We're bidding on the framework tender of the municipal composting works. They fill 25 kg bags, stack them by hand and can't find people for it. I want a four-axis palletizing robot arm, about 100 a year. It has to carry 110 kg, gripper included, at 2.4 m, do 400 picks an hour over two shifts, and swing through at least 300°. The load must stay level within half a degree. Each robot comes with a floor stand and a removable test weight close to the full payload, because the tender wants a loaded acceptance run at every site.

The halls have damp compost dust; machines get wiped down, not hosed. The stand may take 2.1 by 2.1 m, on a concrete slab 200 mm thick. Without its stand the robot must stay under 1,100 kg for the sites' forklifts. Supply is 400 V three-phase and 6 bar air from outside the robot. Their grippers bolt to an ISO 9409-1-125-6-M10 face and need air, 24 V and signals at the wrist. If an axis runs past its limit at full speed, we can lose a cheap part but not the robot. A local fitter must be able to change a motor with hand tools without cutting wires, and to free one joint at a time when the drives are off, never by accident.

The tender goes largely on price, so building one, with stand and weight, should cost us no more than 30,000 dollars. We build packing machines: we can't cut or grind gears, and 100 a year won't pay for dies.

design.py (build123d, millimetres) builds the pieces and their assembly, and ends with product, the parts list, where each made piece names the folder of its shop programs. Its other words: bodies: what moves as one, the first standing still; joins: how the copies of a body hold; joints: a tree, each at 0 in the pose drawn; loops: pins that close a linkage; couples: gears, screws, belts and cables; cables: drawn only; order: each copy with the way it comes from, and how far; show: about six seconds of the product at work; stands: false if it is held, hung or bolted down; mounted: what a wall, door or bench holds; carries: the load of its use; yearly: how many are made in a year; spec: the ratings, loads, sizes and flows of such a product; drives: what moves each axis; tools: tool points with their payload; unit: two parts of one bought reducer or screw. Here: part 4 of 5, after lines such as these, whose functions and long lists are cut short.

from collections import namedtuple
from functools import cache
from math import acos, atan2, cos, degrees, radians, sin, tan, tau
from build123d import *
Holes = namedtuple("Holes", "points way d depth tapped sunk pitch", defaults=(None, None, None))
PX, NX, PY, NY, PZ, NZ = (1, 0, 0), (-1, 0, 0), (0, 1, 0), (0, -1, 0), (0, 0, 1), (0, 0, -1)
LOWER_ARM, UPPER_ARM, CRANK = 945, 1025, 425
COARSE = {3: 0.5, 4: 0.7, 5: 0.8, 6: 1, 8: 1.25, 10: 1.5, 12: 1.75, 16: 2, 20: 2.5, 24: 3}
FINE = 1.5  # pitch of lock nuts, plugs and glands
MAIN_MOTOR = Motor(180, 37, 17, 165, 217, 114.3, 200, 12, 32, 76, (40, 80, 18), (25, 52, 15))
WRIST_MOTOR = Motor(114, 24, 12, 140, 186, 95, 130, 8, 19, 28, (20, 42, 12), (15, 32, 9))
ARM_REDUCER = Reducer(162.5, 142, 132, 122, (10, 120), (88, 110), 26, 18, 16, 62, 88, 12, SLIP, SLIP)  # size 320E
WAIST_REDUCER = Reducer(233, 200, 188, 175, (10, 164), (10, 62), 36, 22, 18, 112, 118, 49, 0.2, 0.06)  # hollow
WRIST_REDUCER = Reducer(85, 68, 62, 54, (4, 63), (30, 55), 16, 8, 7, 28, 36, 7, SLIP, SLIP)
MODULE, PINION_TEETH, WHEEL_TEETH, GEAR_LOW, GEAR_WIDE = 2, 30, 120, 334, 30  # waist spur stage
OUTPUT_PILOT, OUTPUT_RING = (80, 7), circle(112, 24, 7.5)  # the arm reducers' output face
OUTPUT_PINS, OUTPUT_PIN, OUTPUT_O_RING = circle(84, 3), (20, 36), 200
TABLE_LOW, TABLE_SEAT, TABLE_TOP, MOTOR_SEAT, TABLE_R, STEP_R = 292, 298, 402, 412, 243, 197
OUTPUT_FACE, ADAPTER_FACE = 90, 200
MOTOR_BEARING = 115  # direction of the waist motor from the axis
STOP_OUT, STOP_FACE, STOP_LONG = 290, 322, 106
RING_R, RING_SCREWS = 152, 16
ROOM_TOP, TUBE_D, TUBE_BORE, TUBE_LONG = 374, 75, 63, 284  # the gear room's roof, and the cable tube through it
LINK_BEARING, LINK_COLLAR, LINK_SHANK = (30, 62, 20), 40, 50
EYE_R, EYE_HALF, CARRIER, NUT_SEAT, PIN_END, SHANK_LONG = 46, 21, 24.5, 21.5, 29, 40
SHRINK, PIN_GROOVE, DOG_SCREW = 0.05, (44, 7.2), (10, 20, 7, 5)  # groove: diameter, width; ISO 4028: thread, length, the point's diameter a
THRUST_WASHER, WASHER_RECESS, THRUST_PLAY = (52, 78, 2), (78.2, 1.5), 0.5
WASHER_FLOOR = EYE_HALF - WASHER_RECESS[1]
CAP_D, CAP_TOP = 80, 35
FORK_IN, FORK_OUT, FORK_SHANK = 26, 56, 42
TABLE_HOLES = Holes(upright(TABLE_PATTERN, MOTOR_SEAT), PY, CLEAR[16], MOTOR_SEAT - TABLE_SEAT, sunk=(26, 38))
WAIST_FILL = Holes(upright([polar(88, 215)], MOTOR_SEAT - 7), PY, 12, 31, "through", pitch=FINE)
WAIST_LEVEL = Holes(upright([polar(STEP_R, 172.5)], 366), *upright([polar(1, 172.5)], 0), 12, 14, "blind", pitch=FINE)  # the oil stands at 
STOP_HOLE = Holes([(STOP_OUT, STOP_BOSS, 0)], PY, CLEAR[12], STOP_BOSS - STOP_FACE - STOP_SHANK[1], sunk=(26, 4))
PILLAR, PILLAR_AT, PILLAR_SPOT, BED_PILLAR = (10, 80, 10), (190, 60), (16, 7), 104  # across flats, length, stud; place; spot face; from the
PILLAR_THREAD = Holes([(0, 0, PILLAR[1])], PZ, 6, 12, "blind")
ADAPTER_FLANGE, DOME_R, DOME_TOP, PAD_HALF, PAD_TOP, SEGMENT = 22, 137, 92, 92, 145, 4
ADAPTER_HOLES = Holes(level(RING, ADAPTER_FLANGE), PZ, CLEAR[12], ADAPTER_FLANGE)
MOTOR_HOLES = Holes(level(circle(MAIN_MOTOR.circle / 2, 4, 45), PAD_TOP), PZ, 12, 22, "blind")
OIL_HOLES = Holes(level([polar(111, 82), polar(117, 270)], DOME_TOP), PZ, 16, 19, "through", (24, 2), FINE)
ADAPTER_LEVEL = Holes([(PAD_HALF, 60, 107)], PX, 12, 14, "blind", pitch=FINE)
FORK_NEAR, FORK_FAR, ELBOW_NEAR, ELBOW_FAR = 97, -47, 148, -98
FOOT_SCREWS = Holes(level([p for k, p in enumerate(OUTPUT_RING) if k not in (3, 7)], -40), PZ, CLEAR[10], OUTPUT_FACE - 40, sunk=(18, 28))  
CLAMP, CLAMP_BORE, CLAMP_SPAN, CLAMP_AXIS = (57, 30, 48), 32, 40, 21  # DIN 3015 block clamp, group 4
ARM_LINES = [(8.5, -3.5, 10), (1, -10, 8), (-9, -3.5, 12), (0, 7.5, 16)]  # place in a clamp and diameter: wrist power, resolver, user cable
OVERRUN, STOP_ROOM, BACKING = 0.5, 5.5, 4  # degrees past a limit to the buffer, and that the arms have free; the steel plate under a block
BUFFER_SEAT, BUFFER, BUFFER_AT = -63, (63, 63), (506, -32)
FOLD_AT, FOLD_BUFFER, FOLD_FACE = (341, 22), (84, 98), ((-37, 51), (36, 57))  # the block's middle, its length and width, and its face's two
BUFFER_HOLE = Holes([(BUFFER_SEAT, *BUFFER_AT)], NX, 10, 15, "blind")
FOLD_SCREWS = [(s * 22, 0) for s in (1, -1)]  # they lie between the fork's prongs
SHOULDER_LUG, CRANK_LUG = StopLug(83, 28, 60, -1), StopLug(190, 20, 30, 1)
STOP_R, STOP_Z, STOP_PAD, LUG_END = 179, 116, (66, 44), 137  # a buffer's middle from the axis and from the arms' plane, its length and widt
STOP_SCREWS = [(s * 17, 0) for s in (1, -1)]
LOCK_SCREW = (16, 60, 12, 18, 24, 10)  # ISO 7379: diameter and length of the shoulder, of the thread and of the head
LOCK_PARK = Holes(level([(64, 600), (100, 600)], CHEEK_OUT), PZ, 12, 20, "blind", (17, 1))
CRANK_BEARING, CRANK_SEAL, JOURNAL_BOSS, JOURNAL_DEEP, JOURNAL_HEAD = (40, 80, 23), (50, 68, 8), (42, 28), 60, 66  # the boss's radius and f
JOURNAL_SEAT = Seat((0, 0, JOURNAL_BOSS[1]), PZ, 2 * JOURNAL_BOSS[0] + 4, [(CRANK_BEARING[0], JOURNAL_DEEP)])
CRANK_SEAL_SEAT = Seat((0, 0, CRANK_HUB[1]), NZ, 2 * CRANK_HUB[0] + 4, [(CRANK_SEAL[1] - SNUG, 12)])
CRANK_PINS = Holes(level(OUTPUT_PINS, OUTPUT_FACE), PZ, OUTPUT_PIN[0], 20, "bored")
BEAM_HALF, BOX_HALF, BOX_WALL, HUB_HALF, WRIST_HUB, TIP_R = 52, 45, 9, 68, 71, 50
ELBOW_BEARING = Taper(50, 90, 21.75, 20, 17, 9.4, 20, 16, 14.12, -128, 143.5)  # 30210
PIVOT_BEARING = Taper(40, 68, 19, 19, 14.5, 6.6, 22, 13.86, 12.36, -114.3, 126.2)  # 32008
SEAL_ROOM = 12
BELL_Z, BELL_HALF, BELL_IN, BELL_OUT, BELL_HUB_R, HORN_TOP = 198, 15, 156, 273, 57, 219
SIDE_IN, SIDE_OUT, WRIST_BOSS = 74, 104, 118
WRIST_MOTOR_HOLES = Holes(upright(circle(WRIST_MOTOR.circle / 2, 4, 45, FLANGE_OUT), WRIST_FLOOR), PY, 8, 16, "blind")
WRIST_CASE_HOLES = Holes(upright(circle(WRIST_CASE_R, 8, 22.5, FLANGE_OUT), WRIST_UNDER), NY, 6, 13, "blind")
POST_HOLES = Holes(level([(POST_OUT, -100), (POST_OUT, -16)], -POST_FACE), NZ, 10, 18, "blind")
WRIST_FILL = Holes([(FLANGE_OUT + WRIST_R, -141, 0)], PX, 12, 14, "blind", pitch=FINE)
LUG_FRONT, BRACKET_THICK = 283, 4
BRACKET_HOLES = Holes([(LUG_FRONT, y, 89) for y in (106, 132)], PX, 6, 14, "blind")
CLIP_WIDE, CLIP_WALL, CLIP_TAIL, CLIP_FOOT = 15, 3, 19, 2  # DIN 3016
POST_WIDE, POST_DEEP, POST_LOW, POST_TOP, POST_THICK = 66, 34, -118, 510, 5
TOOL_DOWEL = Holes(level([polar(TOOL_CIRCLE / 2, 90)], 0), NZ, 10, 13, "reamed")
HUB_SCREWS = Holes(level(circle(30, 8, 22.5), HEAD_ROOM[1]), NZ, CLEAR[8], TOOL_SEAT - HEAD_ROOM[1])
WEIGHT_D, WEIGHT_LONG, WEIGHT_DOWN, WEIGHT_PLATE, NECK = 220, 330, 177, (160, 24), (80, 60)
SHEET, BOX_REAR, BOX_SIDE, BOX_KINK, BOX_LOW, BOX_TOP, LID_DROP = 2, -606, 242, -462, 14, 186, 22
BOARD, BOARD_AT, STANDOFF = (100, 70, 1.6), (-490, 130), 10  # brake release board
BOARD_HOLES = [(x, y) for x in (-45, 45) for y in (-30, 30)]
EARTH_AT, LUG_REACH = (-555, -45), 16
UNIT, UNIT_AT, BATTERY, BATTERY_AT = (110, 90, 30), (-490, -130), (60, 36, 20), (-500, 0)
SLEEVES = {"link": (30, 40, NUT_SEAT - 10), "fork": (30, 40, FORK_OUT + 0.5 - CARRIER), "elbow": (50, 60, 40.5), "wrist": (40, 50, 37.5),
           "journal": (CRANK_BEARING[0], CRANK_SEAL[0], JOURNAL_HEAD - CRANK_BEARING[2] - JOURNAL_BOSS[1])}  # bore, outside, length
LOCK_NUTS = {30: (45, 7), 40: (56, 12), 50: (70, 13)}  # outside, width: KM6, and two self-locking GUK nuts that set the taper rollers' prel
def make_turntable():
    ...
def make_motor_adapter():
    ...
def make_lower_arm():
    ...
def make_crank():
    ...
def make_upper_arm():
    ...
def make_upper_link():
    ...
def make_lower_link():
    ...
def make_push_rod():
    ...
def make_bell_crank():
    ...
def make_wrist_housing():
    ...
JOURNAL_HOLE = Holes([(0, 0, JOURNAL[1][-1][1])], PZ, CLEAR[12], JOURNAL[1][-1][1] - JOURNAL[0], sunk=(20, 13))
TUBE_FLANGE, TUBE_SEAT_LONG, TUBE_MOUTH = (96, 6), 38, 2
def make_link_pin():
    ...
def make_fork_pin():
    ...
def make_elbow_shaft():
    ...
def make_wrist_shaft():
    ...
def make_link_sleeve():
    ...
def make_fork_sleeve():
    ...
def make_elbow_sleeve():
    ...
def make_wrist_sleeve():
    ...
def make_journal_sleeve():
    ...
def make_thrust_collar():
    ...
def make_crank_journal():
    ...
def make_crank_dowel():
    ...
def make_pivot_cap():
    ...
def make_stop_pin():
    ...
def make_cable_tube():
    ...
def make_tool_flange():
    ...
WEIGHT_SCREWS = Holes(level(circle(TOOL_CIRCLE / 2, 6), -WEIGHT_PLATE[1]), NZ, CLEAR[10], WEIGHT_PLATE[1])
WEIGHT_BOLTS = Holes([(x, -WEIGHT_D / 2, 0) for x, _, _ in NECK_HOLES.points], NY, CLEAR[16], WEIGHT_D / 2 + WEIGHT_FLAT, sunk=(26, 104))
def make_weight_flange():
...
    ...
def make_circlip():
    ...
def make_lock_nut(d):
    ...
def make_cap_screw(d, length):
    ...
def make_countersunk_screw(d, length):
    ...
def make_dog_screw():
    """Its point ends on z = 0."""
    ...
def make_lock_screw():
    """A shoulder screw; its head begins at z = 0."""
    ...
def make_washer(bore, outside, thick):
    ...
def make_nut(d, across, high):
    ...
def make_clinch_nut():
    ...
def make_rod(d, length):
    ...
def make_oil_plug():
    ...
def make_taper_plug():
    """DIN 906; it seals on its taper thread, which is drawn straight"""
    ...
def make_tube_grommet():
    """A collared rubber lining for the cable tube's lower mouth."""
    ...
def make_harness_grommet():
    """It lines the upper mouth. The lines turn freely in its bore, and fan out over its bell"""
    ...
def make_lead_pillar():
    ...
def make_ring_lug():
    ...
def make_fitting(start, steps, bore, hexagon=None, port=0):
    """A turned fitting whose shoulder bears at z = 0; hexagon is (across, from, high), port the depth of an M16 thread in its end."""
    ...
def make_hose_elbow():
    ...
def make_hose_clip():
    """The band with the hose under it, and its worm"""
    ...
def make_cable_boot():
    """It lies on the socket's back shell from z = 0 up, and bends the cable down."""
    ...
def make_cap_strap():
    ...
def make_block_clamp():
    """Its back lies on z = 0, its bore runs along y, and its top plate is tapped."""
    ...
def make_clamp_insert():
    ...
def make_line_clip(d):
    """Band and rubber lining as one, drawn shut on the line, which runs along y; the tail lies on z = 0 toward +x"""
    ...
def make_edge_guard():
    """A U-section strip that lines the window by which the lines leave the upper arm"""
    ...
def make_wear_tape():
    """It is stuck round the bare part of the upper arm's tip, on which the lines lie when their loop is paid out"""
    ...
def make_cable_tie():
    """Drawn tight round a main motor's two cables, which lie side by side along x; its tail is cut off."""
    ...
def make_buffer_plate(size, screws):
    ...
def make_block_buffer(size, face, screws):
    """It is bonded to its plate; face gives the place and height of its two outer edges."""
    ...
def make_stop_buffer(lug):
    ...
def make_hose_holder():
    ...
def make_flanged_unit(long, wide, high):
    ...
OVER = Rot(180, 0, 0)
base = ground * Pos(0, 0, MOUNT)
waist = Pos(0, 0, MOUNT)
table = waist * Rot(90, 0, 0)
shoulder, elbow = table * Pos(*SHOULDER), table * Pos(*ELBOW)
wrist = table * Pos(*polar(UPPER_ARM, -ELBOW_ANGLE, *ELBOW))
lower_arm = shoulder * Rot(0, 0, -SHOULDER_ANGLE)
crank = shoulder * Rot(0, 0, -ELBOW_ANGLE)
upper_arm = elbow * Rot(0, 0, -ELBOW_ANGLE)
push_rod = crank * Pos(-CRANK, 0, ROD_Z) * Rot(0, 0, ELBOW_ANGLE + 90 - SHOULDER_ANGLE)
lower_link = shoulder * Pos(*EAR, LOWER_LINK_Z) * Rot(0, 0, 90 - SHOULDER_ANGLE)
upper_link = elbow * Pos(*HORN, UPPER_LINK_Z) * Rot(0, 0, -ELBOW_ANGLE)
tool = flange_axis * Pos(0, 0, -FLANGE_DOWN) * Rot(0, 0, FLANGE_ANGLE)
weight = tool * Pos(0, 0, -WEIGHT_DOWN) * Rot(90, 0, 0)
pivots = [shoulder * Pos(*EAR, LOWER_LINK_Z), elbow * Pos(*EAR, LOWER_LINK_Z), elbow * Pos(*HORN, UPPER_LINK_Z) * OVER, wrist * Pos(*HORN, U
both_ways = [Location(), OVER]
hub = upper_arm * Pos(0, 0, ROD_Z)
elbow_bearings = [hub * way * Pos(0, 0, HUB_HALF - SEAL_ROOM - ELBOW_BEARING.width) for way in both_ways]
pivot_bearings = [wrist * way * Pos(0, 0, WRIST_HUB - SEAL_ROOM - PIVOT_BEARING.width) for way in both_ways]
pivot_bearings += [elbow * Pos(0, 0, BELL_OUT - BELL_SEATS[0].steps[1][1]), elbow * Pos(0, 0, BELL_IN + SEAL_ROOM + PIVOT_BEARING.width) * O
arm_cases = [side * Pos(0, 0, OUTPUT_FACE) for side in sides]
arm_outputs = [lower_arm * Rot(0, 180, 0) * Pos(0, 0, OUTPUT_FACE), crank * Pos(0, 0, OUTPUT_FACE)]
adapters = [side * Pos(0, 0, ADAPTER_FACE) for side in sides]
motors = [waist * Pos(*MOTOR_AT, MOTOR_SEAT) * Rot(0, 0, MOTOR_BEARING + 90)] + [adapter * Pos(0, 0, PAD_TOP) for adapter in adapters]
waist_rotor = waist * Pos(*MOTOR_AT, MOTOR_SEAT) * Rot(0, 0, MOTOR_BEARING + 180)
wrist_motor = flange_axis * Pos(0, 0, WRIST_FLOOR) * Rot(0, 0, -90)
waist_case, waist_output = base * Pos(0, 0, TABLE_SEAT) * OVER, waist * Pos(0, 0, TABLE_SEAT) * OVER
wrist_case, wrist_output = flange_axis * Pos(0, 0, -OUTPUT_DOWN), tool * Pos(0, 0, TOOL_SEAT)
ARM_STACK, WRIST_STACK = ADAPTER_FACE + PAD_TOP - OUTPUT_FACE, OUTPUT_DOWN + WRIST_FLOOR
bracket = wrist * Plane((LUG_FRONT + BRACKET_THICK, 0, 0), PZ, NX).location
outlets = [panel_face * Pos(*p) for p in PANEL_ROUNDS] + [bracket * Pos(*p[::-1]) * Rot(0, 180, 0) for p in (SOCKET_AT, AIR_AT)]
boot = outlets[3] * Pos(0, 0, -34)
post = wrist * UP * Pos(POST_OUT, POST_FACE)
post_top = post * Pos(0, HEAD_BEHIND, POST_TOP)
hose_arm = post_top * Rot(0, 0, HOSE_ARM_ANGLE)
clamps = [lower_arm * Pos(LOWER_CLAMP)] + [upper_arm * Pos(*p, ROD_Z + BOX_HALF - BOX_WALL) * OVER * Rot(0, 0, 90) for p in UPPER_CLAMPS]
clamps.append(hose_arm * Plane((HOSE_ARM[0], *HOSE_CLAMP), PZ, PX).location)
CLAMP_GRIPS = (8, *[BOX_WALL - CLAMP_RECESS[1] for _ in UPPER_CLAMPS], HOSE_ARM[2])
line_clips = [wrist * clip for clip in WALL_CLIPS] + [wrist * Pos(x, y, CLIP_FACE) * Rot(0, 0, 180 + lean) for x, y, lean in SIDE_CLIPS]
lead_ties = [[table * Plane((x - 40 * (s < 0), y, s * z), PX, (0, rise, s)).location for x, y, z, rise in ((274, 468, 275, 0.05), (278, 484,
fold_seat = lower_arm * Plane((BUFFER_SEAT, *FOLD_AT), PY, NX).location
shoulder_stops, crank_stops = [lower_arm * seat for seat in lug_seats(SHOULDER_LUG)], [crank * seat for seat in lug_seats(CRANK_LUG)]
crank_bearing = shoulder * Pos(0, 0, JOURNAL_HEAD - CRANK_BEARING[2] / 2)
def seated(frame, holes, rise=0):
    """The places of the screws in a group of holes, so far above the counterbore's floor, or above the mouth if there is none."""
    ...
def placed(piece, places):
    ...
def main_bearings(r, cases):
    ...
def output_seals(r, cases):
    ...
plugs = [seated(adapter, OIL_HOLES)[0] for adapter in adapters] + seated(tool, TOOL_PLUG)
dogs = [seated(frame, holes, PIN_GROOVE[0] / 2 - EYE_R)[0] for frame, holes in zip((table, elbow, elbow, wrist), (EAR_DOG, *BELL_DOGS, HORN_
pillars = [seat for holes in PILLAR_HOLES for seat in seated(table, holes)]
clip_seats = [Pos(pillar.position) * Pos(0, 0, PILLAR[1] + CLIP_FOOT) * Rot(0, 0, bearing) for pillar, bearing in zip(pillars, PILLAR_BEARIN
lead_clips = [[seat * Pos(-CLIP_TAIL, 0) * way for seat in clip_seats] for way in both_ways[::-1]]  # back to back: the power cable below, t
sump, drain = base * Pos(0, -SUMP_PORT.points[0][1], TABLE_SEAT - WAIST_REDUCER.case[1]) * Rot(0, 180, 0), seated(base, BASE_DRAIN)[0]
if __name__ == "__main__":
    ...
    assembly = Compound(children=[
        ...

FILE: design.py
        *placed(make_washer(3, 4.2, STANDOFF), [base * Pos(*BOARD_AT, BOX_LOW - SHEET) * Pos(*p) for p in BOARD_HOLES]),  # Standoff
        base * Pos(*EARTH_AT, BOX_LOW - SHEET) * make_rod(6, 16),  # Earth stud-1
        base * Pos(*EARTH_AT, BOX_LOW) * make_ring_lug(),  # Earth lug-1
        base * Pos(*EARTH_AT, BOX_LOW + 1) * make_nut(6, 10, 5.2),  # Earth nut-1
        *placed(make_clinch_nut(), [place * OVER for place in seated(base, WALL_HOLES, -SHEET) + seated(base * Pos(0, 0, BOX_LOW - SHEET), FLOOR_HOLES, -SHEET) + seated(base, FRONT_HOLES[0], -SHEET) + seated(base, FRONT_HOLES[1], -SHEET)]),  # Clinch nut
        base * Pos(*BOARD_AT, BOX_LOW - SHEET + STANDOFF) * make_brake_board(),  # Brake board-1
        *placed(make_cap_screw(3, 6), [base * Pos(*BOARD_AT, BOX_LOW - SHEET + STANDOFF) * Pos(*p, BOARD[2]) for p in BOARD_HOLES]),  # Board screw
        base * Pos(*UNIT_AT, BOX_LOW) * make_flanged_unit(*UNIT),  # Measurement unit-1
        base * Pos(*BATTERY_AT, BOX_LOW) * make_flanged_unit(*BATTERY),  # Backup battery-1

        waist_case * make_reducer_case(WAIST_REDUCER),  # Waist reducer case-1
        waist_output * make_reducer_output(WAIST_REDUCER),  # Waist reducer output-1
        waist_output * make_cycloid_set(WAIST_REDUCER),  # Waist cycloid set-1
        *main_bearings(WAIST_REDUCER, [waist_case]),  # Waist main bearing
        *output_seals(WAIST_REDUCER, [waist_case]),  # Waist output seal
        waist * Rot(0, 0, MOTOR_BEARING + 180 / WHEEL_TEETH) * make_centre_gear(),  # Centre gear-1
        *placed(make_ball_bearing(100, WAIST_BORE, 13), [waist_output * Pos(0, 0, z) for z in (0, 110)]),  # Centre bearing
        waist_case * Pos(0, 0, WAIST_REDUCER.case[1]) * OVER * make_seal(TUBE_D, 95, 10),  # Tube seal-1
        waist_output * Pos(0, 0, 1.2) * make_o_ring(271, 3),  # Waist O-ring-1
        *placed(make_taper_plug(), seated(table, WAIST_FILL, -1) + seated(wrist, WRIST_FILL, -1)),  # Fill plug
        *placed(make_taper_plug(), seated(table, WAIST_LEVEL, -1) + [seated(adapter, ADAPTER_LEVEL, -1)[0] for adapter in adapters]),  # Level plug
        sump * make_hose_elbow(),  # Sump elbow-1
        drain * make_fitting(-42, [(12, -18), (20, 0), (22, 26)], 0, (27, 0, 8)),  # Sump valve-1
        *placed(make_cap_screw(12, 50), seated(waist_case, REDUCER_HOLES[WAIST_REDUCER][0])),  # Waist screw
        table * make_turntable(),  # Turntable-1
        *placed(make_cap_screw(16, 100), seated(table, TABLE_HOLES)),  # Turntable screw
        waist * Pos(0, 0, MOTOR_SEAT) * make_cable_tube(),  # Cable tube-1
        waist * Pos(0, 0, MOTOR_SEAT + TUBE_FLANGE[1]) * make_harness_grommet(),  # Harness grommet-1
        waist * Pos(0, 0, MOTOR_SEAT - TUBE_LONG) * OVER * make_tube_grommet(),  # Tube grommet-1
        *placed(make_lead_pillar(), pillars),  # Lead pillar
        *placed(make_line_clip(LEADS[MAIN_MOTOR][0][1]), lead_clips[0]),  # Main power clamp
        *placed(make_line_clip(LEADS[MAIN_MOTOR][1][1]), lead_clips[1]),  # Main resolver clamp
        *placed(make_cap_screw(6, 12), [seat * Pos(0, 0, CLIP_FOOT) for seat in clip_seats]),  # Pillar screw with thread lock
        waist * Pos(STOP_OUT, 0, STOP_FACE) * make_stop_pin(),  # Stop pin-1
        *placed(make_cap_screw(12, 45), seated(table, STOP_HOLE)),  # Stop screw
        *placed(make_lock_screw(), seated(table, LOCK_PARK, LOCK_SCREW[1])),  # Locking screw
        waist_rotor * Pos(0, 0, -MAIN_MOTOR.reach - 1) * make_waist_pinion(),  # Waist pinion-1
        waist_rotor * Pos(0, 0, -MAIN_MOTOR.reach - 1) * OVER * make_washer(10.5, 44, 4),  # Pinion washer-1
        waist_rotor * Pos(0, 0, -MAIN_MOTOR.reach - 5) * OVER * make_cap_screw(10, 20),  # Pinion screw-1

        *placed(make_motor_housing(MAIN_MOTOR), motors),  # Main motor housing
        *placed(make_motor_stator(MAIN_MOTOR), motors),  # Main motor stator
        *placed(make_motor_rotor(MAIN_MOTOR), [waist_rotor] + motors[1:]),  # Main motor rotor
        *placed(make_ball_bearing(*MAIN_MOTOR.front), [motor * Pos(0, 0, 6) for motor in motors]),  # Main motor front bearing
        *placed(make_ball_bearing(*MAIN_MOTOR.rear), [motor * Pos(0, 0, motor_levels(MAIN_MOTOR)[2] + 3) for motor in motors]),  # Main motor rear bearing
        *placed(make_motor_brake(MAIN_MOTOR), motors),  # Main motor brake
        *placed(make_resolver(), [motor * Pos(0, 0, MAIN_MOTOR.body) for motor in motors]),  # Main motor resolver
        *placed(make_motor_cap(MAIN_MOTOR), motors),  # Main motor cap
        *placed(make_motor_socket(MAIN_MOTOR), motors),  # Main motor socket
        *placed(make_plug(LEADS[MAIN_MOTOR][0][2]), [motor * plug_place(MAIN_MOTOR, 0) for motor in motors]),  # Main power plug
        *placed(make_plug(LEADS[MAIN_MOTOR][1][2]), [motor * plug_place(MAIN_MOTOR, 1) for motor in motors]),  # Main resolver plug
        *placed(make_cap_screw(5, 55), [place for motor in motors for place in seated(motor, cap_holes(MAIN_MOTOR))]),  # Motor cap screw
        *placed(make_gland(MAIN_MOTOR, 0), [seated(motor, gland_holes(MAIN_MOTOR))[0] for motor in motors]),  # Cable gland
        *placed(make_gland(MAIN_MOTOR, 1), [seated(motor, gland_holes(MAIN_MOTOR))[1] for motor in motors]),  # Signal gland
        *placed(make_cable_tie(), lead_ties[0] + lead_ties[1]),  # Cable tie
        *placed(make_cap_screw(12, 35), [motor * Pos(*p[:2], MAIN_MOTOR.flange) for motor in motors for p in MOTOR_HOLES.points]),  # Motor screw
        *placed(make_o_ring(120, 3), [motor * Pos(0, 0, 1.2) for motor in motors]),  # Motor O-ring

        *placed(make_reducer_case(ARM_REDUCER), arm_cases),  # Arm reducer case
        *placed(make_reducer_output(ARM_REDUCER), arm_outputs),  # Arm reducer output
        *placed(make_cap_screw(8, 25), [place for case in arm_cases for place in seated(case, CASE_SCREWS)]),  # Case screw

        *placed(make_o_ring(OUTPUT_O_RING, 3), [output * Pos(0, 0, 1.2) for output in arm_outputs]),  # Output O-ring
        *placed(make_cycloid_set(ARM_REDUCER), arm_outputs),  # Arm cycloid set
        *main_bearings(ARM_REDUCER, arm_cases),  # Arm main bearing
        *output_seals(ARM_REDUCER, arm_cases),  # Arm output seal
        *placed(make_input_gear(ARM_REDUCER, MAIN_MOTOR, ARM_STACK), motors[1:]),  # Arm input gear
        *placed(make_cap_screw(10, 90), [case * Pos(0, 0, reducer_levels(ARM_REDUCER)[2] + 2) * OVER for case in arm_cases]),  # Input gear screw
        *placed(make_o_ring(279, 3), [case * Pos(0, 0, ARM_REDUCER.collar[1] + 4) for case in arm_cases]),  # Reducer O-ring
        *placed(make_motor_adapter(), adapters),  # Motor adapter
        *placed(make_washer_segment(), [adapter * Pos(0, 0, ADAPTER_FLANGE) * Rot(0, 0, 90 * k) for adapter in adapters for k in range(4)]),  # Washer segment
        *placed(make_cap_screw(12, 70), [place for adapter in adapters for place in seated(adapter, ADAPTER_HOLES, SEGMENT)]),  # Ring screw
        *placed(make_washer(16.2, 20, 1.5), plugs),  # Plug ring
        *placed(make_oil_plug(), [plug * Pos(0, 0, 1.5) for plug in plugs]),  # Oil plug
        *placed(make_fitting(-12, [(16, 0), (22, 3), (18, 11), (34, 34)], 0, (19, 3, 7)), [seated(adapter, OIL_HOLES)[1] for adapter in adapters] + seated(waist_case, OIL_PORT)),  # Drain valve
        base * Rot(0, 0, -OIL_BEARING) * Plane((WAIST_REDUCER.flange + 24, 0, TABLE_SEAT - OIL_PORT.points[0][2]), PY, PX).location * make_cap_strap(),  # Cap strap-1

        lower_arm * make_lower_arm(),  # Lower arm-1
        *placed(make_cap_screw(10, 40), seated(lower_arm, FOOT_SCREWS)),  # Arm screw
        *placed(make_fitting(-12, [(10, 0), BUFFER], 0), seated(lower_arm, BUFFER_HOLE)),  # Buffer
        fold_seat * make_block_buffer(FOLD_BUFFER, FOLD_FACE, FOLD_SCREWS),  # Fold buffer-1
        fold_seat * make_buffer_plate(FOLD_BUFFER, FOLD_SCREWS),  # Fold buffer plate-1
        *placed(make_stop_buffer(SHOULDER_LUG), shoulder_stops),  # Shoulder buffer
        *placed(make_buffer_plate(STOP_PAD, STOP_SCREWS), shoulder_stops),  # Shoulder buffer plate
        *placed(make_stop_buffer(CRANK_LUG), crank_stops),  # Crank buffer
        *placed(make_buffer_plate(STOP_PAD, STOP_SCREWS), crank_stops),  # Crank buffer plate
        *placed(make_cap_screw(6, 12), [fold_seat * Pos(*p, BACKING) for p in FOLD_SCREWS] + [seat * Pos(*p, BACKING) for seat in shoulder_stops + crank_stops for p in STOP_SCREWS]),  # Buffer screw
        lower_arm * make_crank_journal(),  # Crank journal-1
        lower_arm * Pos(JOURNAL_SEAT.at) * make_journal_sleeve(),  # Journal sleeve-1
        *placed(make_cap_screw(12, 110), seated(lower_arm, JOURNAL_HOLE)),  # Journal screw
        crank_bearing * make_spherical_outer(*CRANK_BEARING),  # Crank bearing outer-1
        crank_bearing * make_spherical_inner(*CRANK_BEARING),  # Crank bearing inner-1
        crank * Pos(CRANK_SEAL_SEAT.at) * make_seal(*CRANK_SEAL),  # Crank seal-1
        crank * Pos(0, 0, OUTPUT_FACE - OUTPUT_PILOT[1]) * make_end_cover(OUTPUT_PILOT[0], 12),  # Crank cover-1
        crank * make_crank(),  # Crank-1
        *placed(make_crank_dowel(), seated(crank, CRANK_PINS, -CRANK_PINS.depth)),  # Crank dowel
        *placed(make_washer(*BOLT_WASHER), [place for output in arm_outputs for place in seated(output, THROUGH_BOLTS)]),  # Bolt washer
        *placed(make_cap_screw(16, 130), [place for output in arm_outputs for place in seated(output, THROUGH_BOLTS, BOLT_WASHER[2])]),  # Through bolt
        push_rod * make_push_rod(),  # Push rod-1
        upper_arm * make_upper_arm(),  # Upper arm-1
        elbow * make_bell_crank(),  # Bell crank-1
        lower_link * make_lower_link(),  # Lower link-1
        upper_link * make_upper_link(),  # Upper link-1

        elbow * make_elbow_shaft(),  # Elbow shaft-1
        hub * OVER * Pos(0, 0, HUB_HALF - SEAL_ROOM) * make_elbow_sleeve(),  # Elbow sleeve-1
        hub * OVER * Pos(0, 0, HUB_HALF - SEAL_ROOM + SLEEVES["elbow"][2]) * make_lock_nut(50),  # Elbow nut-1
        *placed(make_taper_cup(ELBOW_BEARING), elbow_bearings),  # Elbow bearing cup
        *placed(make_taper_cone(ELBOW_BEARING), elbow_bearings),  # Elbow bearing cone
        *placed(make_seal(60, ELBOW_BEARING.outside, 8), [hub * way * Pos(0, 0, HUB_HALF) * OVER for way in both_ways]),  # Elbow seal
        *placed(make_end_cover(95, 10), [elbow * Pos(0, 0, BELL_OUT + 1), elbow * Pos(0, 0, ELBOW_FAR) * OVER]),  # Elbow cover
        wrist * make_wrist_shaft(),  # Wrist shaft-1
        wrist * OVER * Pos(0, 0, WRIST_HUB - SEAL_ROOM) * make_wrist_sleeve(),  # Wrist sleeve-1
        *placed(make_lock_nut(40), [wrist * OVER * Pos(0, 0, WRIST_HUB - SEAL_ROOM + SLEEVES["wrist"][2]), pivot_bearings[2] * Pos(0, 0, PIVOT_BEARING.width)]),  # Pivot nut
        *placed(make_taper_cup(PIVOT_BEARING), pivot_bearings),  # Pivot bearing cup
        *placed(make_taper_cone(PIVOT_BEARING), pivot_bearings),  # Pivot bearing cone
        *placed(make_seal(50, PIVOT_BEARING.outside, 8), [pivot_bearings[k] * Pos(0, 0, PIVOT_BEARING.width + SEAL_ROOM) * OVER for k in (0, 1, 3)]),  # Pivot seal
        *placed(make_end_cover(72, 9), [wrist * way * Pos(0, 0, WRIST_BOSS) for way in both_ways]),  # Wrist cover

        *placed(make_link_pin(), pivots[:4]),  # Link pin
        *placed(make_dog_screw(), dogs),  # Pin screw
        *placed(make_washer(*THRUST_WASHER), [pivot * way * Pos(0, 0, WASHER_FLOOR) for pivot in pivots for way in both_ways]),  # Thrust washer
        *placed(make_thrust_collar(), [pivot * way for pivot in pivots[4:] for way in both_ways]),  # Thrust collar
        *placed(make_fork_pin(), pivots[4:]),  # Fork pin
        *placed(make_spherical_outer(*LINK_BEARING), pivots),  # Link bearing outer
        *placed(make_spherical_inner(*LINK_BEARING), pivots),  # Link bearing inner
        *placed(make_circlip(), [pivot * way * Pos(0, 0, LINK_BEARING[2] / 2) for pivot in pivots for way in both_ways]),  # Circlip
        *placed(make_seal(LINK_COLLAR, LINK_BEARING[1], 7), [pivot * way * Pos(0, 0, WASHER_FLOOR - 0.2) * OVER for pivot in pivots for way in both_ways]),  # Link seal
        *placed(make_link_sleeve(), [pivot * Pos(0, 0, LINK_BEARING[2] / 2) for pivot in pivots[:4]]),  # Link sleeve
        *placed(make_fork_sleeve(), [pivot * Pos(0, 0, CARRIER) for pivot in pivots[4:]]),  # Fork sleeve
        *placed(make_lock_nut(30), [pivot * Pos(0, 0, NUT_SEAT if k < 4 else FORK_OUT + 0.5) for k, pivot in enumerate(pivots)]),  # Pin nut
        *placed(make_pivot_cap(), pivots[:4]),  # Pivot cap
        *placed(make_countersunk_screw(8, 20), [pivot * Pos(0, 0, CAP_TOP) for pivot in pivots[:4]]),  # Cap screw
        *placed(make_block_clamp(), clamps[:3]),  # Cable clamp
        *placed(make_clamp_insert(), [clamp * Pos(0, 0, CLAMP_AXIS) * both_ways[k > 0] for k, clamp in enumerate(clamps[:3])]),  # Clamp insert
        clamps[3] * make_hose_holder(),  # Hose holder-1
        *placed(make_cap_screw(6, 55), [clamp * Pos(s * CLAMP_SPAN / 2, 0, -grip) * OVER for clamp, grip in zip(clamps, CLAMP_GRIPS) for s in (1, -1)]),  # Clamp screw

        wrist * make_wrist_housing(),  # Wrist housing-1
        wrist_motor * make_motor_housing(WRIST_MOTOR),  # Wrist motor housing-1
        wrist_motor * make_motor_stator(WRIST_MOTOR),  # Wrist motor stator-1
        wrist_motor * make_motor_rotor(WRIST_MOTOR),  # Wrist motor rotor-1
        wrist_motor * Pos(0, 0, 6) * make_ball_bearing(*WRIST_MOTOR.front),  # Wrist motor front bearing-1
        wrist_motor * Pos(0, 0, motor_levels(WRIST_MOTOR)[2] + 3) * make_ball_bearing(*WRIST_MOTOR.rear),  # Wrist motor rear bearing-1
        wrist_motor * make_motor_brake(WRIST_MOTOR),  # Wrist motor brake-1
        wrist_motor * Pos(0, 0, WRIST_MOTOR.body) * make_resolver(),  # Wrist motor resolver-1
        wrist_motor * make_motor_cap(WRIST_MOTOR),  # Wrist motor cap-1
        *placed(make_cap_screw(4, 50), seated(wrist_motor, cap_holes(WRIST_MOTOR))),  # Wrist cap screw
        wrist_motor * make_motor_socket(WRIST_MOTOR),  # Wrist motor socket-1
        wrist_motor * plug_place(WRIST_MOTOR, 0) * make_plug(LEADS[WRIST_MOTOR][0][2]),  # Wrist power plug-1
        wrist_motor * plug_place(WRIST_MOTOR, 1) * make_plug(LEADS[WRIST_MOTOR][1][2]),  # Wrist resolver plug-1
        seated(wrist_motor, gland_holes(WRIST_MOTOR))[0] * make_gland(WRIST_MOTOR, 0),  # Wrist gland-1
        seated(wrist_motor, gland_holes(WRIST_MOTOR))[1] * make_gland(WRIST_MOTOR, 1),  # Wrist signal gland-1
        wrist_motor * Pos(0, 0, 1.2) * make_o_ring(100, 3),  # Wrist motor O-ring-1
        *placed(make_cap_screw(8, 25), seated(wrist, WRIST_MOTOR_HOLES, WRIST_MOTOR.flange)),  # Wrist motor screw
        wrist_case * make_reducer_case(WRIST_REDUCER),  # Wrist reducer case-1
        wrist_output * make_reducer_output(WRIST_REDUCER),  # Wrist reducer output-1
        wrist_output * make_cycloid_set(WRIST_REDUCER),  # Wrist cycloid set-1
        *main_bearings(WRIST_REDUCER, [wrist_case]),  # Wrist main bearing
        *output_seals(WRIST_REDUCER, [wrist_case]),  # Wrist output seal
        wrist_motor * make_input_gear(WRIST_REDUCER, WRIST_MOTOR, WRIST_STACK),  # Wrist input gear-1
        wrist_case * Pos(0, 0, reducer_levels(WRIST_REDUCER)[2] + 2) * OVER * make_cap_screw(6, 25),  # Wrist gear screw-1
        wrist_case * Pos(0, 0, WRIST_REDUCER.collar[1] + 4) * make_o_ring(131, 3),  # Wrist reducer O-ring-1
        *placed(make_cap_screw(6, 35), seated(wrist, WRIST_CASE_HOLES, WRIST_REDUCER.collar[1] - WRIST_REDUCER.collar[0])),  # Wrist case screw
        seated(wrist_output, DRAIN_PORT, 0.6)[0] * make_o_ring(6, 1.5),  # Drain O-ring-1
        tool * make_tool_flange(),  # Tool flange-1
        *placed(make_cap_screw(8, 30), seated(tool, HUB_SCREWS)),  # Flange screw

        post * make_hose_post(),  # Hose post-1
        post_top * make_post_head(),  # Post head-1
        hose_arm * make_hose_arm(),  # Hose arm-1
        *placed(make_cap_screw(10, 20), seated(wrist, POST_HOLES, POST_THICK)),  # Post screw
        bracket * make_socket_bracket(),  # Socket bracket-1
        *placed(make_cap_screw(6, 16), seated(wrist, BRACKET_HOLES, BRACKET_THICK)),  # Bracket screw
        outlets[4] * Pos(0, 0, 14) * make_fitting(-9, [(16, 0), (24, 42)], 9, (28, 4, 36), 11),  # Air valve-1
        outlets[4] * Pos(0, 0, 56) * make_hose_elbow(),  # Air elbow-1
        *placed(make_hose_clip(), [outlets[k] * Pos(0, 0, -42) for k in (2, 4)]),  # Hose clip
        boot * make_cable_boot(),  # Cable boot-1
        line_clips[0] * make_line_clip(ARM_LINES[0][2]),  # Power lead clamp-1
        line_clips[1] * make_line_clip(ARM_LINES[1][2]),  # Resolver lead clamp-1
        line_clips[2] * make_line_clip(ARM_LINES[2][2]),  # User cable clamp-1
        line_clips[3] * make_line_clip(ARM_LINES[3][2]),  # Air line clamp-1
        *placed(make_cap_screw(6, 12), [clip * Pos(CLIP_TAIL, 0, CLIP_FOOT) for clip in line_clips]),  # Line clamp screw
        upper_arm * make_edge_guard(),  # Edge guard-1
        upper_arm * Pos(UPPER_ARM, 0) * make_wear_tape(),  # Wear tape-1

        tool * make_weight_flange(),  # Weight flange-1
        tool * Pos(0, 0, -WEIGHT_PLATE[1]) * make_weight_neck(),  # Weight neck-1
        weight * make_test_weight(),  # Test weight-1
        *placed(make_cap_screw(16, 130), seated(weight, WEIGHT_BOLTS)),  # Weight bolt
        *placed(make_rod(10, 24), seated(tool, TOOL_DOWEL, -11)),  # Tool dowel
        *placed(make_cap_screw(10, 40), seated(tool, WEIGHT_SCREWS)),  # Weight screw
    ])


# ======== The product

NEAR, FAR = NY, PY
IRON, STEEL, ALLOY, LIGHT, GALVANISED = "ductile iron", "mild steel S235", "alloy steel 42CrMo4", "aluminium A356", "galvanised steel DX51D"
GREY_IRON, STRONG, TOUGH, FOAM, THIN, WROUGHT = "cast iron", "structural steel S355", "steel C45", "foam", "steel DC01", "aluminium 6061-T6"
WHITE, GREY, YELLOW, BLACK, ZINC, BRIGHT, BLACKENED = "#e9e7dc paint", "#454d45 paint", "#e3c012 paint", "black paint", "zinc steel", "steel", "blackened steel"


def spot(frame, *point):
    return [round(c, 3) for c in (frame * Pos(*point)).position] if point else spot(frame, 0, 0, 0)


def heading(frame, way):
    return [round(c, 5) for c in ((frame * Pos(*way)).position - frame.position).normalized()]


def copies(name, first, last=None):
    return [f"{name}-{k}" for k in (range(first, last + 1) if last else range(1, first + 1))]


def nth(number, *names):
    return [f"{name}-{number}" for name in names]


def share(number, each, *names):
    """The copies that belong to one of several like joints."""
    return [copy for name in names for copy in copies(name, each * (number - 1) + 1, each * number)]


def thread(d, pitch, z0, z1, male=True):
    return {"male": male, "d": d, "pitch": pitch, "from": [0, 0, z0], "to": [0, 0, z1]}


def tapped(*groups):
    return [{"male": False, "d": g.d, "pitch": g.pitch or COARSE[g.d], "from": list(Vector(p) - Vector(g.way) * (g.sunk[1] if g.sunk else 0)), "to": list(Vector(p) - Vector(g.way) * g.depth)} for g in groups for p in g.points]


def bought(name, grams, finish=BRIGHT, material="steel", **more):
    return {"bought": name, "grams": grams, "finish": finish, "material": material, **more}


# The iron is EN-GJS-400-18 and the 42CrMo4 comes quenched and tempered. The foundry's stress relief, and its T6 on the A356, aren't listed as steps
MADE = {
    (STEEL, GREY): ["Deck", "Side wall", "Cross wall", "Floor lug", "Gusset", "Adapter plate"],
    (IRON, WHITE): ["Base", "Turntable", "Lower arm", "Crank", "Push rod", "Upper arm", "Wrist housing", "Bell crank", "Lower link"],
    (GREY_IRON, WHITE): ["Motor adapter"],
    (LIGHT, WHITE): ["Upper link"],
    (WROUGHT, WHITE): ["Pivot cap"],
    (ALLOY, BRIGHT): ["Link pin", "Fork pin", "Elbow shaft", "Wrist shaft", "Link sleeve", "Fork sleeve", "Elbow sleeve", "Wrist sleeve", "Crank journal", "Crank dowel", "Journal sleeve", "Thrust collar"],
    (FOAM, "black rubber"): ["Lid gasket", "Plate gasket"],
    (STEEL, WHITE): ["Stop pin"],
    (TOUGH, BLACKENED): ["Tool flange", "Washer segment", "Cable tube"],
    (THIN, ZINC): ["Box wall", "Box front", "Box floor"],
    (GALVANISED, ZINC): ["Box lid"],
    (STEEL, ZINC): ["Connector plate", "Button guard", "Socket bracket", "Post head"],
    (STRONG, ZINC): ["Hose post", "Hose arm"],
    (STEEL, YELLOW): ["Weight flange", "Weight neck", "Test weight"],
    ("FR4", "green plastic"): ["Brake board"],
}
pieces = {name: {"folder": name.lower().replace(" ", "_"), "material": material, "finish": finish} for (material, finish), names in MADE.items() for name in names}

# Screws from M8 up are grade 12.9 in zinc flake. All screws and lock nuts on moving links get thread locker, which isn't listed under joins
CAP_SCREWS = {"Box screw": "M8x12", "Panel screw": "M4x8", "Sheet screw": "M4x6", "Board screw": "M3x6", "Waist screw": "M12x50", "Turntable screw": "M16x100", "Pinion screw": "M10x20", "Motor cap screw": "M5x55",
              "Motor screw": "M12x35", "Input gear screw": "M10x90", "Ring screw": "M12x70", "Arm screw": "M10x40", "Through bolt": "M16x130", "Clamp screw": "M6x55", "Wrist motor screw": "M8x25",
              "Wrist gear screw": "M6x25", "Wrist case screw": "M6x35", "Flange screw": "M8x30", "Post screw": "M10x20", "Bracket screw": "M6x16", "Weight screw": "M10x40", "Weight bolt": "M16x130",
              "Entry screw": "M4x25", "Guard screw": "M4x16", "Stop screw": "M12x45", "Case screw": "M8x25", "Wrist cap screw": "M4x50", "Plate screw": "M4x12", "Buffer screw": "M6x12", "Journal screw": "M12x110",
              "Line clamp screw": "M6x12", "Pillar screw with thread lock": "M6x12"}
pieces |= {name: {"bought": f"ISO4762 {size}", "finish": WHITE if name in ("Waist screw", "Motor screw", "Ring screw") else ZINC} for name, size in CAP_SCREWS.items()}

MAIN_SERVO = "AC servo motor 400 V 4.5 kW 14 A, 22 N m at 2000 rpm, peak 66 N m and 3500 rpm, flange 180, with shaft seal, latching keyed plugs, resolver, thermistor and 24 V brake 35 N m"
WRIST_SERVO = "AC servo motor 400 V 1.5 kW, 4.8 N m at 3000 rpm, peak 14.4 N m and 4000 rpm, flange 114, with shaft seal, latching keyed plugs, resolver, thermistor and 24 V brake 8 N m"
WAIST_UNIT, ARM_UNIT, WRIST_UNIT = "hollow cycloidal reducer, flange 466, 3130 N m, 35.61 to 1, with ground centre gear and input gear", "cycloidal reducer size 320E, 3130 N m, 171 to 1", "cycloidal reducer, flange 170, 400 N m, 57 to 1"
SPHERICAL, CRANK_SPHERICAL = "spherical roller bearing 22206, 30 x 62 x 20", "spherical roller bearing 22208, 40 x 80 x 23"
BLOCK_BUFFERS = {"Fold buffer": ("84 x 98 x 57, 80 Shore A", 440, 255), "Shoulder buffer": ("66 x 44 x 60, 95 Shore A", 180, 88), "Crank buffer": ("66 x 44 x 30, 95 Shore A", 84, 88)}  # grams of block and plate
ELBOW_TAPER, PIVOT_TAPER = "taper roller bearing 30210, 50 x 90 x 21.75", "taper roller bearing 32008, 40 x 68 x 19"
RUBBER = ("black rubber", "rubber NBR")
CLAMP_THREADS = tapped(Holes([(s * CLAMP_SPAN / 2, 0, CLAMP[2]) for s in (1, -1)], PZ, 6, 10))
LINE_CLAMPS = ("Power lead clamp", "Resolver lead clamp", "User cable clamp", "Air line clamp")
LEAD_CLAMPS = ("Main power clamp", "Main resolver clamp")
pieces |= {
    "Anchor stud": bought("bonded anchor stud M16, the part above the floor", 70, ZINC, threads=[thread(16, 2, 0, 45)]),  # it goes on 125 into the concrete, against which its nut pulls
    "Anchor washer": {"bought": "ISO7089 M16"},
    "Anchor nut": {"bought": "ISO4032 M16"},
    "Base washer": {"bought": "ISO7089 M24", "finish": BLACKENED},
    "Base bolt": bought("socket cap screw M24 x 70, grade 8.8", 370, BLACKENED, threads=[thread(24, 3, -9, -70)]),  # tightened to 130 kN; the plate's thread yields at 205
    "Base dowel": bought("hardened dowel pin ISO 8734 16 x 32", 50),
    "Pin screw": bought("dog-point set screw ISO 4028 M10 x 20", 9, BLACKENED, threads=[thread(DOG_SCREW[0], COARSE[DOG_SCREW[0]], DOG_SCREW[1], DOG_SCREW[3])]),
    "Thrust washer": bought("PTFE-faced thrust washer ISO 6525, 52 x 78 x 2", 38),
    "Locking screw": bought("shoulder screw ISO 7379, 16 x 60, M12", 140, ZINC, threads=[thread(12, COARSE[12], -LOCK_SCREW[1], -LOCK_SCREW[1] - LOCK_SCREW[3])]),
    **dict.fromkeys(("Lid spacer", "Plate spacer"), bought("spacer ring 4.3 x 9 x 2", 0.8, ZINC)),
    "Cable entry": bought("split cable entry frame size 24, IP54, with a gasket and ten strain relief grommets", 130, "black plastic", "PA6"),
    "Cap screw": {"bought": "ISO10642 M8x20"},
    "Standoff": {"bought": "STANDOFF M3x10"},
    "Earth stud": {"bought": "STUD M6x16"},
    "Earth nut": {"bought": "ISO4032 M6"},
    "Tool dowel": {"bought": "ISO2338 10x24"},
    "Pinion washer": bought("shaft end washer 10.5 x 44 x 4", 45),
    "Power socket": bought("heavy-duty bulkhead connector size 16B, keyed, modular: 9 poles 40 A, 17 poles 16 A and earth, 500 V", 260, "grey paint", "aluminium"),
    "Signal socket": bought("circular panel socket M20, keyed, 19 poles, 60 V 5 A", 45, "chrome", "brass", threads=[thread(20, FINE, 0, -14)]),
    "Air bulkhead": bought("bulkhead fitting M20 x 1.5 for push-on hose, 10 bar", 85, "brass", "brass", threads=[thread(20, FINE, 0, -14), thread(16, FINE, 14, 3, False)]),
    "Bulkhead nut": bought("panel nut M20 x 1.5", 5, "chrome", "brass", threads=[thread(20, FINE, 0, 3, False)]),
    "Air valve": bought("hand slide valve M16 x 1.5, 10 bar", 60, "#b02a55 paint", "aluminium", threads=[thread(16, FINE, 0, -9), thread(16, FINE, 42, 31, False)]),
    "Air elbow": bought("push-in elbow M16 x 1.5 for tube 10", 25, "black plastic", "PBT", threads=[thread(16, FINE, 0, -9)]),
    "Hose clip": bought("worm-drive hose clip DIN 3017, 12 to 20", 15, "steel", "stainless steel"),
    "Cable boot": bought("adhesive-lined heat-shrink boot, bent, for shell 19 and cable 12", 7, "black rubber", "TPE"),
    "Cap strap": bought("retaining strap for a dust cap of 34", 3, "#27456e plastic", "rubber NBR"),
    "Brake button": bought("panel push button M16, normally open, 24 V 3 A", 14, "black plastic", "PA6", threads=[thread(16, 1, 0, -15)]),
    "Button nut": bought("panel nut M16 x 1", 2, "chrome", "brass", threads=[thread(16, 1, 0, 2.5, False)]),
    "Measurement unit": bought("resolver measurement module, four channels, 24 V 5 W", 280, "grey paint", "aluminium"),
    "Backup battery": bought("backup battery 7.2 V NiMH with a 1 A resettable fuse, in a flanged case", 70, "black plastic", "ABS"),
    "Harness grommet": bought("push-in bell-mouth grommet for bore 63, 58 clear, polyurethane", 50, "black rubber", "TPU"),
    "Tube grommet": bought("collared edge grommet for bore 63", 16, *RUBBER),
    "Earth lug": bought("ring cable lug DIN 46234 M6, 6 mm2", 2, "copper", "copper"),
    "Clinch nut": {"bought": "CLINCH M4"},
    **{name: bought(f"cable gland M{d} x 1.5 for a cable of {lead[1]}", 1.4 * d, "chrome", "brass", threads=[thread(d, FINE, 0, -8)])
       for m, d, names in ((MAIN_MOTOR, 20, ("Cable gland", "Signal gland")), (WRIST_MOTOR, 16, ("Wrist gland", "Wrist signal gland"))) for name, lead in zip(names, LEADS[m])},
    "Clamp insert": bought("slit rubber insert for a block clamp of bore 32, four lines", 14, *RUBBER),
    "Cable clamp": bought("block clamp DIN 3015, group 4, bore 32, with tapped plate", 85, "black plastic", "PP", threads=CLAMP_THREADS),
    **{name: bought(f"rubber-lined P-clip DIN 3016, {d} x {CLIP_WIDE}, for M6", d, ZINC) for name, (_, _, d) in zip(LINE_CLAMPS, ARM_LINES)},
    **{name: bought(f"rubber-lined P-clip DIN 3016, {d} x {CLIP_WIDE}, for M6", d, ZINC) for name, (_, d, _) in zip(LEAD_CLAMPS, LEADS[MAIN_MOTOR])},
    "Lead pillar": bought("hexagon pillar M6 x 80, male and female, 10 across flats", 53, ZINC, threads=[thread(6, COARSE[6], 0, -PILLAR[2]), *tapped(PILLAR_THREAD)]),
    "Cable tie": bought("cable tie 4.8 x 120", 0.6, "white plastic", "PA6"),
    "Edge guard": bought("rubber U-section edge strip for walls to 12, 290 long", 16, *RUBBER, flexible=True),
    "Wear tape": bought("self-adhesive polyurethane wear tape 48 x 1, 300 long", 17, "white plastic", "TPU"),
    "Hose holder": bought("open holder for conduit 32, with two brass inserts M6", 60, "black plastic", "PA6", threads=CLAMP_THREADS),
    "Oil plug": bought("screw plug DIN908 M16x1.5", 27, ZINC, threads=[thread(16, FINE, 0, -12)]),
    "Plug ring": bought("flat sealing ring DIN 7603 16 x 20 x 1.5, copper", 1.4, "copper", "copper"),

    **dict.fromkeys(("Fill plug", "Level plug"), bought("taper screw plug DIN906 M12x1.5, with thread sealant", 6, ZINC, threads=[thread(12, FINE, 0, -10)])),
    "Bolt washer": bought("hardened washer M16, 17 x 30 x 3, 45 HRC", 11, BLACKENED),
    "Sump elbow": bought("swivel elbow M16 x 1.5 with its own O-ring, for oil hose 10", 70, ZINC, threads=[thread(16, FINE, 0, -9)]),
    "Sump valve": bought("self-closing oil drain coupling M20 x 1.5 with a tail for push-on hose", 130, ZINC, threads=[thread(20, FINE, 0, -18)]),
    **{name + part: bought(f"polyurethane buffer {size}, bonded to a steel plate", grams, WHITE, material)
       for name, (size, *weights) in BLOCK_BUFFERS.items() for part, material, grams in zip(("", " plate"), ("TPU", "steel"), weights)},
    "Drain valve": bought("self-closing oil drain coupling M16 x 1.5 with its own O-ring and dust cap", 90, "#27456e plastic", threads=[thread(16, FINE, 0, -12)]),
    "Buffer": bought("polyurethane buffer 63 x 63, 80 Shore A, with stud M10", 300, "black rubber", "TPU", threads=[thread(10, 1.5, 0, -12)]),

    "Main motor housing": bought(MAIN_SERVO, 5800, WHITE, "aluminium", threads=tapped(cap_threads(MAIN_MOTOR))),
    "Main motor stator": bought(MAIN_SERVO, 6500, "copper"),
    "Main motor rotor": bought(MAIN_SERVO, 3900, threads=tapped(shaft_end(MAIN_MOTOR))),
    "Main motor front bearing": bought(MAIN_SERVO, 290),
    "Main motor rear bearing": bought(MAIN_SERVO, 130),
    "Main motor brake": bought(MAIN_SERVO, 3000, BLACKENED),
    "Main motor resolver": bought(MAIN_SERVO, 230),
    "Main motor cap": bought(MAIN_SERVO, 1300, WHITE, "aluminium", threads=tapped(gland_holes(MAIN_MOTOR)._replace(depth=12))),
    "Wrist motor housing": bought(WRIST_SERVO, 1800, WHITE, "aluminium", threads=tapped(cap_threads(WRIST_MOTOR))),
    "Wrist motor stator": bought(WRIST_SERVO, 2400, "copper"),
    "Wrist motor rotor": bought(WRIST_SERVO, 1300, threads=tapped(shaft_end(WRIST_MOTOR))),
    "Wrist motor front bearing": bought(WRIST_SERVO, 70),
    "Wrist motor rear bearing": bought(WRIST_SERVO, 30),
    "Wrist motor brake": bought(WRIST_SERVO, 700, BLACKENED),
    "Wrist motor resolver": bought(WRIST_SERVO, 230),
    "Wrist motor cap": bought(WRIST_SERVO, 500, WHITE, "aluminium", threads=tapped(gland_holes(WRIST_MOTOR)._replace(depth=8))),
    **{f"{size} {part}": bought(servo, grams, "black plastic", "PBT") for size, servo in (("Main", MAIN_SERVO), ("Wrist", WRIST_SERVO)) for part, grams in (("motor socket", 35), ("power plug", 15), ("resolver plug", 8))},

    "Waist reducer case": bought(WAIST_UNIT, 33000, WHITE, threads=tapped(OIL_PORT, SUMP_PORT)),
    "Waist reducer output": bought(WAIST_UNIT, 37000, threads=tapped(REDUCER_HOLES[WAIST_REDUCER][1])),
    "Waist cycloid set": bought(WAIST_UNIT, 19000),
    "Waist main bearing": bought(WAIST_UNIT, 3300),
    "Waist output seal": bought(WAIST_UNIT, 200, *RUBBER),
    "Centre gear": bought(WAIST_UNIT, 9000),
    "Waist pinion": bought(WAIST_UNIT, 460),
    "Centre bearing": bought(WAIST_UNIT, 310),
    "Arm reducer case": bought(ARM_UNIT, 11000),
    "Arm reducer output": bought(ARM_UNIT, 19000, threads=tapped(REDUCER_HOLES[ARM_REDUCER][1])),
    "Arm cycloid set": bought(ARM_UNIT, 11000),
    "Arm main bearing": bought(ARM_UNIT, 1500),
    "Arm output seal": bought(ARM_UNIT, 110, *RUBBER),
    "Arm input gear": bought(ARM_UNIT, 470),
    "Wrist reducer case": bought(WRIST_UNIT, 2800, BLACK),
    "Wrist reducer output": bought(WRIST_UNIT, 2100, threads=tapped(REDUCER_HOLES[WRIST_REDUCER][1])),
    "Wrist cycloid set": bought(WRIST_UNIT, 950),
    "Wrist main bearing": bought(WRIST_UNIT, 190),
    "Wrist output seal": bought(WRIST_UNIT, 40, *RUBBER),
    "Wrist input gear": bought(WRIST_UNIT, 135),

    "Elbow bearing cup": bought(ELBOW_TAPER, 178),
    "Elbow bearing cone": bought(ELBOW_TAPER, 362),
    "Pivot bearing cup": bought(PIVOT_TAPER, 90),
    "Pivot bearing cone": bought(PIVOT_TAPER, 180),
    "Link bearing outer": bought(SPHERICAL, 110),
    "Link bearing inner": bought(SPHERICAL, 180),
    "Crank bearing outer": bought(CRANK_SPHERICAL, 200),
    "Crank bearing inner": bought(CRANK_SPHERICAL, 330),
    "Circlip": bought("bore circlip DIN 472 62 x 2", 12, BLACKENED, "spring steel", flexible=True),
    "Pin nut": bought("lock nut KM6, M30 x 1.5", 43, threads=[thread(30, FINE, 0, LOCK_NUTS[30][1], False)]),
    "Pivot nut": bought("self-locking shaft nut GUK M40 x 1.5, with nylon insert", 85, threads=[thread(40, FINE, 0, LOCK_NUTS[40][1], False)]),
    "Elbow nut": bought("self-locking shaft nut GUK M50 x 1.5, with nylon insert", 150, threads=[thread(50, FINE, 0, LOCK_NUTS[50][1], False)]),
    "Tube seal": bought("shaft seal 75 x 95 x 10 NBR", 40, *RUBBER),
    "Elbow seal": bought("shaft seal 60 x 90 x 8 NBR", 42, *RUBBER),
    **dict.fromkeys(("Pivot seal", "Crank seal"), bought("shaft seal 50 x 68 x 8 NBR", 20, *RUBBER)),
    "Link seal": bought("shaft seal 40 x 62 x 7 NBR", 18, *RUBBER),
    "Elbow cover": bought("sealing end cap 95 x 10 NBR", 70, *RUBBER),
    "Wrist cover": bought("sealing end cap 72 x 9 NBR", 42, *RUBBER),
    "Crank cover": bought("sealing end cap 80 x 12 NBR", 58, *RUBBER),
    "Waist O-ring": {"bought": "ORING 271x3"},
    "Drain O-ring": {"bought": "ORING 6x1.5"},
    "Output O-ring": {"bought": f"ORING {OUTPUT_O_RING}x3"},
    "Motor O-ring": {"bought": "ORING 120x3"},
    "Reducer O-ring": {"bought": "ORING 279x3"},
    "Wrist motor O-ring": {"bought": "ORING 100x3"},
    "Wrist reducer O-ring": {"bought": "ORING 131x3"},
}

MOTOR_PARTS = ["motor housing", "motor stator", "motor front bearing", "motor rear bearing", "motor brake", "motor resolver", "motor socket"]


def main_motor(k):
    return nth(k, *[f"Main {part}" for part in MOTOR_PARTS])


def lead_end(k):
    """What the harness brings to a motor: two plugs, the cap, its two glands and its four screws. The wrist's motor is the fourth."""
    if k <= 3:
        return nth(k, "Main power plug", "Main resolver plug", "Main motor cap", "Cable gland", "Signal gland") + share(k, 4, "Motor cap screw")
    return nth(1, "Wrist power plug", "Wrist resolver plug", "Wrist motor cap", "Wrist gland", "Wrist signal gland") + copies("Wrist cap screw", 4)


def pin_side(k):
    kind = nth(k, "Link pin", "Pin screw", "Link sleeve", "Pivot cap", "Cap screw") if k <= 4 else nth(k - 4, "Fork pin", "Fork sleeve") + share(k - 4, 2, "Thrust collar")
    return kind + nth(k, "Link bearing inner", "Pin nut")


def eye_side(k):
    return nth(k, "Link bearing outer") + share(k, 2, "Circlip", "Link seal", "Thrust washer")


PIN_CARRIERS = nth(1, "Turntable", "Bell crank", "Bell crank", "Wrist housing", "Crank", "Upper arm")
EYE_CARRIERS = nth(1, "Lower link", "Lower link", "Upper link", "Upper link", "Push rod", "Push rod")
small_motor = nth(1, *[f"Wrist {part}" for part in MOTOR_PARTS])

bodies = {
    "base": ["Base-1"],
    "turntable": [*nth(1, "Turntable", "Waist reducer output", "Waist cycloid set", "Cable tube", "Stop pin", "Waist O-ring", "Fill plug", "Harness grommet", "Tube grommet"), *copies("Centre bearing", 2), *copies("Turntable screw", 12), *main_motor(1), *main_motor(2), *main_motor(3),
                  *lead_end(1), *lead_end(2), *lead_end(3), *copies("Motor screw", 12), *copies("Motor O-ring", 3), *share(1, 2, "Arm reducer case", "Arm output seal", "Reducer O-ring", "Motor adapter", "Oil plug", "Plug ring", "Drain valve"),
                  *copies("Arm main bearing", 4), *copies("Washer segment", 8), *copies("Ring screw", 2 * RING_SCREWS), *copies("Case screw", 8), *copies("Level plug", 3), *copies("Cable tie", 6), "Stop screw-1", *copies("Locking screw", 2), *pin_side(1),
                  *share(1, 3, "Lead pillar", *LEAD_CLAMPS, "Pillar screw with thread lock")],
    "lower arm": [*nth(1, "Lower arm", "Arm reducer output", "Arm cycloid set", "Output O-ring", "Buffer", "Elbow shaft", "Elbow sleeve", "Elbow nut", "Cable clamp", "Clamp insert"), *copies("Arm screw", len(FOOT_SCREWS.points)),
                  *share(1, 2, "Elbow bearing cone", "Clamp screw", "Shoulder buffer", "Shoulder buffer plate"), *nth(2, "Elbow cover", "Pivot nut"), *share(2, 2, "Pivot bearing cone"), *share(1, 6, "Through bolt", "Bolt washer"),
                  *nth(1, "Fold buffer", "Fold buffer plate", "Crank journal", "Journal sleeve", "Journal screw", "Crank bearing inner"), *copies("Buffer screw", 6)],
    "crank": ["Crank-1", *copies("Crank dowel", 3), *nth(2, "Arm reducer output", "Arm cycloid set", "Output O-ring"), *share(2, 6, "Through bolt", "Bolt washer"), *pin_side(5),
              *nth(1, "Crank bearing outer", "Crank seal", "Crank cover"), *share(1, 2, "Crank buffer", "Crank buffer plate"), *copies("Buffer screw", 7, 10)],
    "push rod": ["Push rod-1", *eye_side(5), *eye_side(6)],
    "upper arm": ["Upper arm-1", *share(1, 2, "Elbow bearing cup", "Elbow seal", "Pivot bearing cup", "Pivot seal"), *copies("Cable clamp", 2, 3), *copies("Clamp insert", 2, 3), *copies("Clamp screw", 3, 6), *nth(1, "Edge guard", "Wear tape"), *pin_side(6)],
    "lower link": ["Lower link-1", *eye_side(1), *eye_side(2)],
    "bell crank": [*nth(1, "Bell crank", "Elbow cover"), *share(2, 2, "Pivot bearing cup"), "Pivot seal-3", *pin_side(2), *pin_side(3)],
    "upper link": ["Upper link-1", *eye_side(3), *eye_side(4)],
    "wrist": [*nth(1, "Wrist housing", "Wrist shaft", "Wrist sleeve", "Pivot nut", "Wrist motor O-ring", "Wrist reducer case", "Wrist output seal", "Wrist reducer O-ring", "Hose post", "Post head", "Hose arm", "Socket bracket", "Air valve", "Air elbow", "Cable boot"),
              *share(1, 2, "Pivot bearing cone", "Wrist cover", "Wrist main bearing", "Post screw", "Bracket screw"), *small_motor, *copies("Wrist motor screw", 4), *copies("Wrist case screw", 8),
              *lead_end(4), "Hose holder-1", *share(4, 2, "Clamp screw"), "Signal socket-3", *nth(2, "Air bulkhead", "Fill plug", "Hose clip"), *copies("Bulkhead nut", 4, 5), *pin_side(4),
              *nth(1, *LINE_CLAMPS), *copies("Line clamp screw", 4)],
    "flange": [*nth(1, "Tool flange", "Wrist reducer output", "Wrist cycloid set", "Weight flange", "Weight neck", "Test weight", "Tool dowel", "Drain O-ring"), *nth(3, "Oil plug", "Plug ring"), *copies("Flange screw", 8), *copies("Weight screw", 6), *copies("Weight bolt", 2)],
    "centre gear": ["Centre gear-1"],
    "waist rotor": nth(1, "Main motor rotor", "Waist pinion", "Pinion washer", "Pinion screw"),
    "shoulder rotor": ["Main motor rotor-2", *nth(1, "Arm input gear", "Input gear screw")],
    "elbow rotor": ["Main motor rotor-3", *nth(2, "Arm input gear", "Input gear screw")],
    "flange rotor": nth(1, "Wrist motor rotor", "Wrist input gear", "Wrist gear screw"),
}

# Welds are MAG fillets; the box is TIG welded
welds = [("Deck-1", plate) for plate in copies("Side wall", 2) + copies("Cross wall", 5) + ["Adapter plate-1"]]
welds += [(wall, side) for wall in copies("Cross wall", 5) for side in copies("Side wall", 2)]
welds += [(lug, wall) for k, wall in enumerate(["Cross wall-1", "Side wall-1", "Cross wall-2", "Side wall-2"], 1) for lug in share(k, 2, "Floor lug") + share(k, 4, "Gusset")]
welds += [(f"Floor lug-{k}", gusset) for k in range(1, 9) for gusset in share(k, 2, "Gusset")]
welds += [nth(1, *pair) for pair in (("Box wall", "Box floor"), ("Box front", "Box floor"), ("Box front", "Box wall"), ("Hose post", "Post head"), ("Post head", "Hose arm"), ("Weight flange", "Weight neck"))]
presses = [nth(1, *pair) for pair in (("Cable tube", "Turntable"), ("Tube seal", "Waist reducer case"), ("Elbow shaft", "Lower arm"), ("Wrist shaft", "Wrist housing"), ("Elbow cover", "Bell crank"), ("Tool dowel", "Tool flange"))]
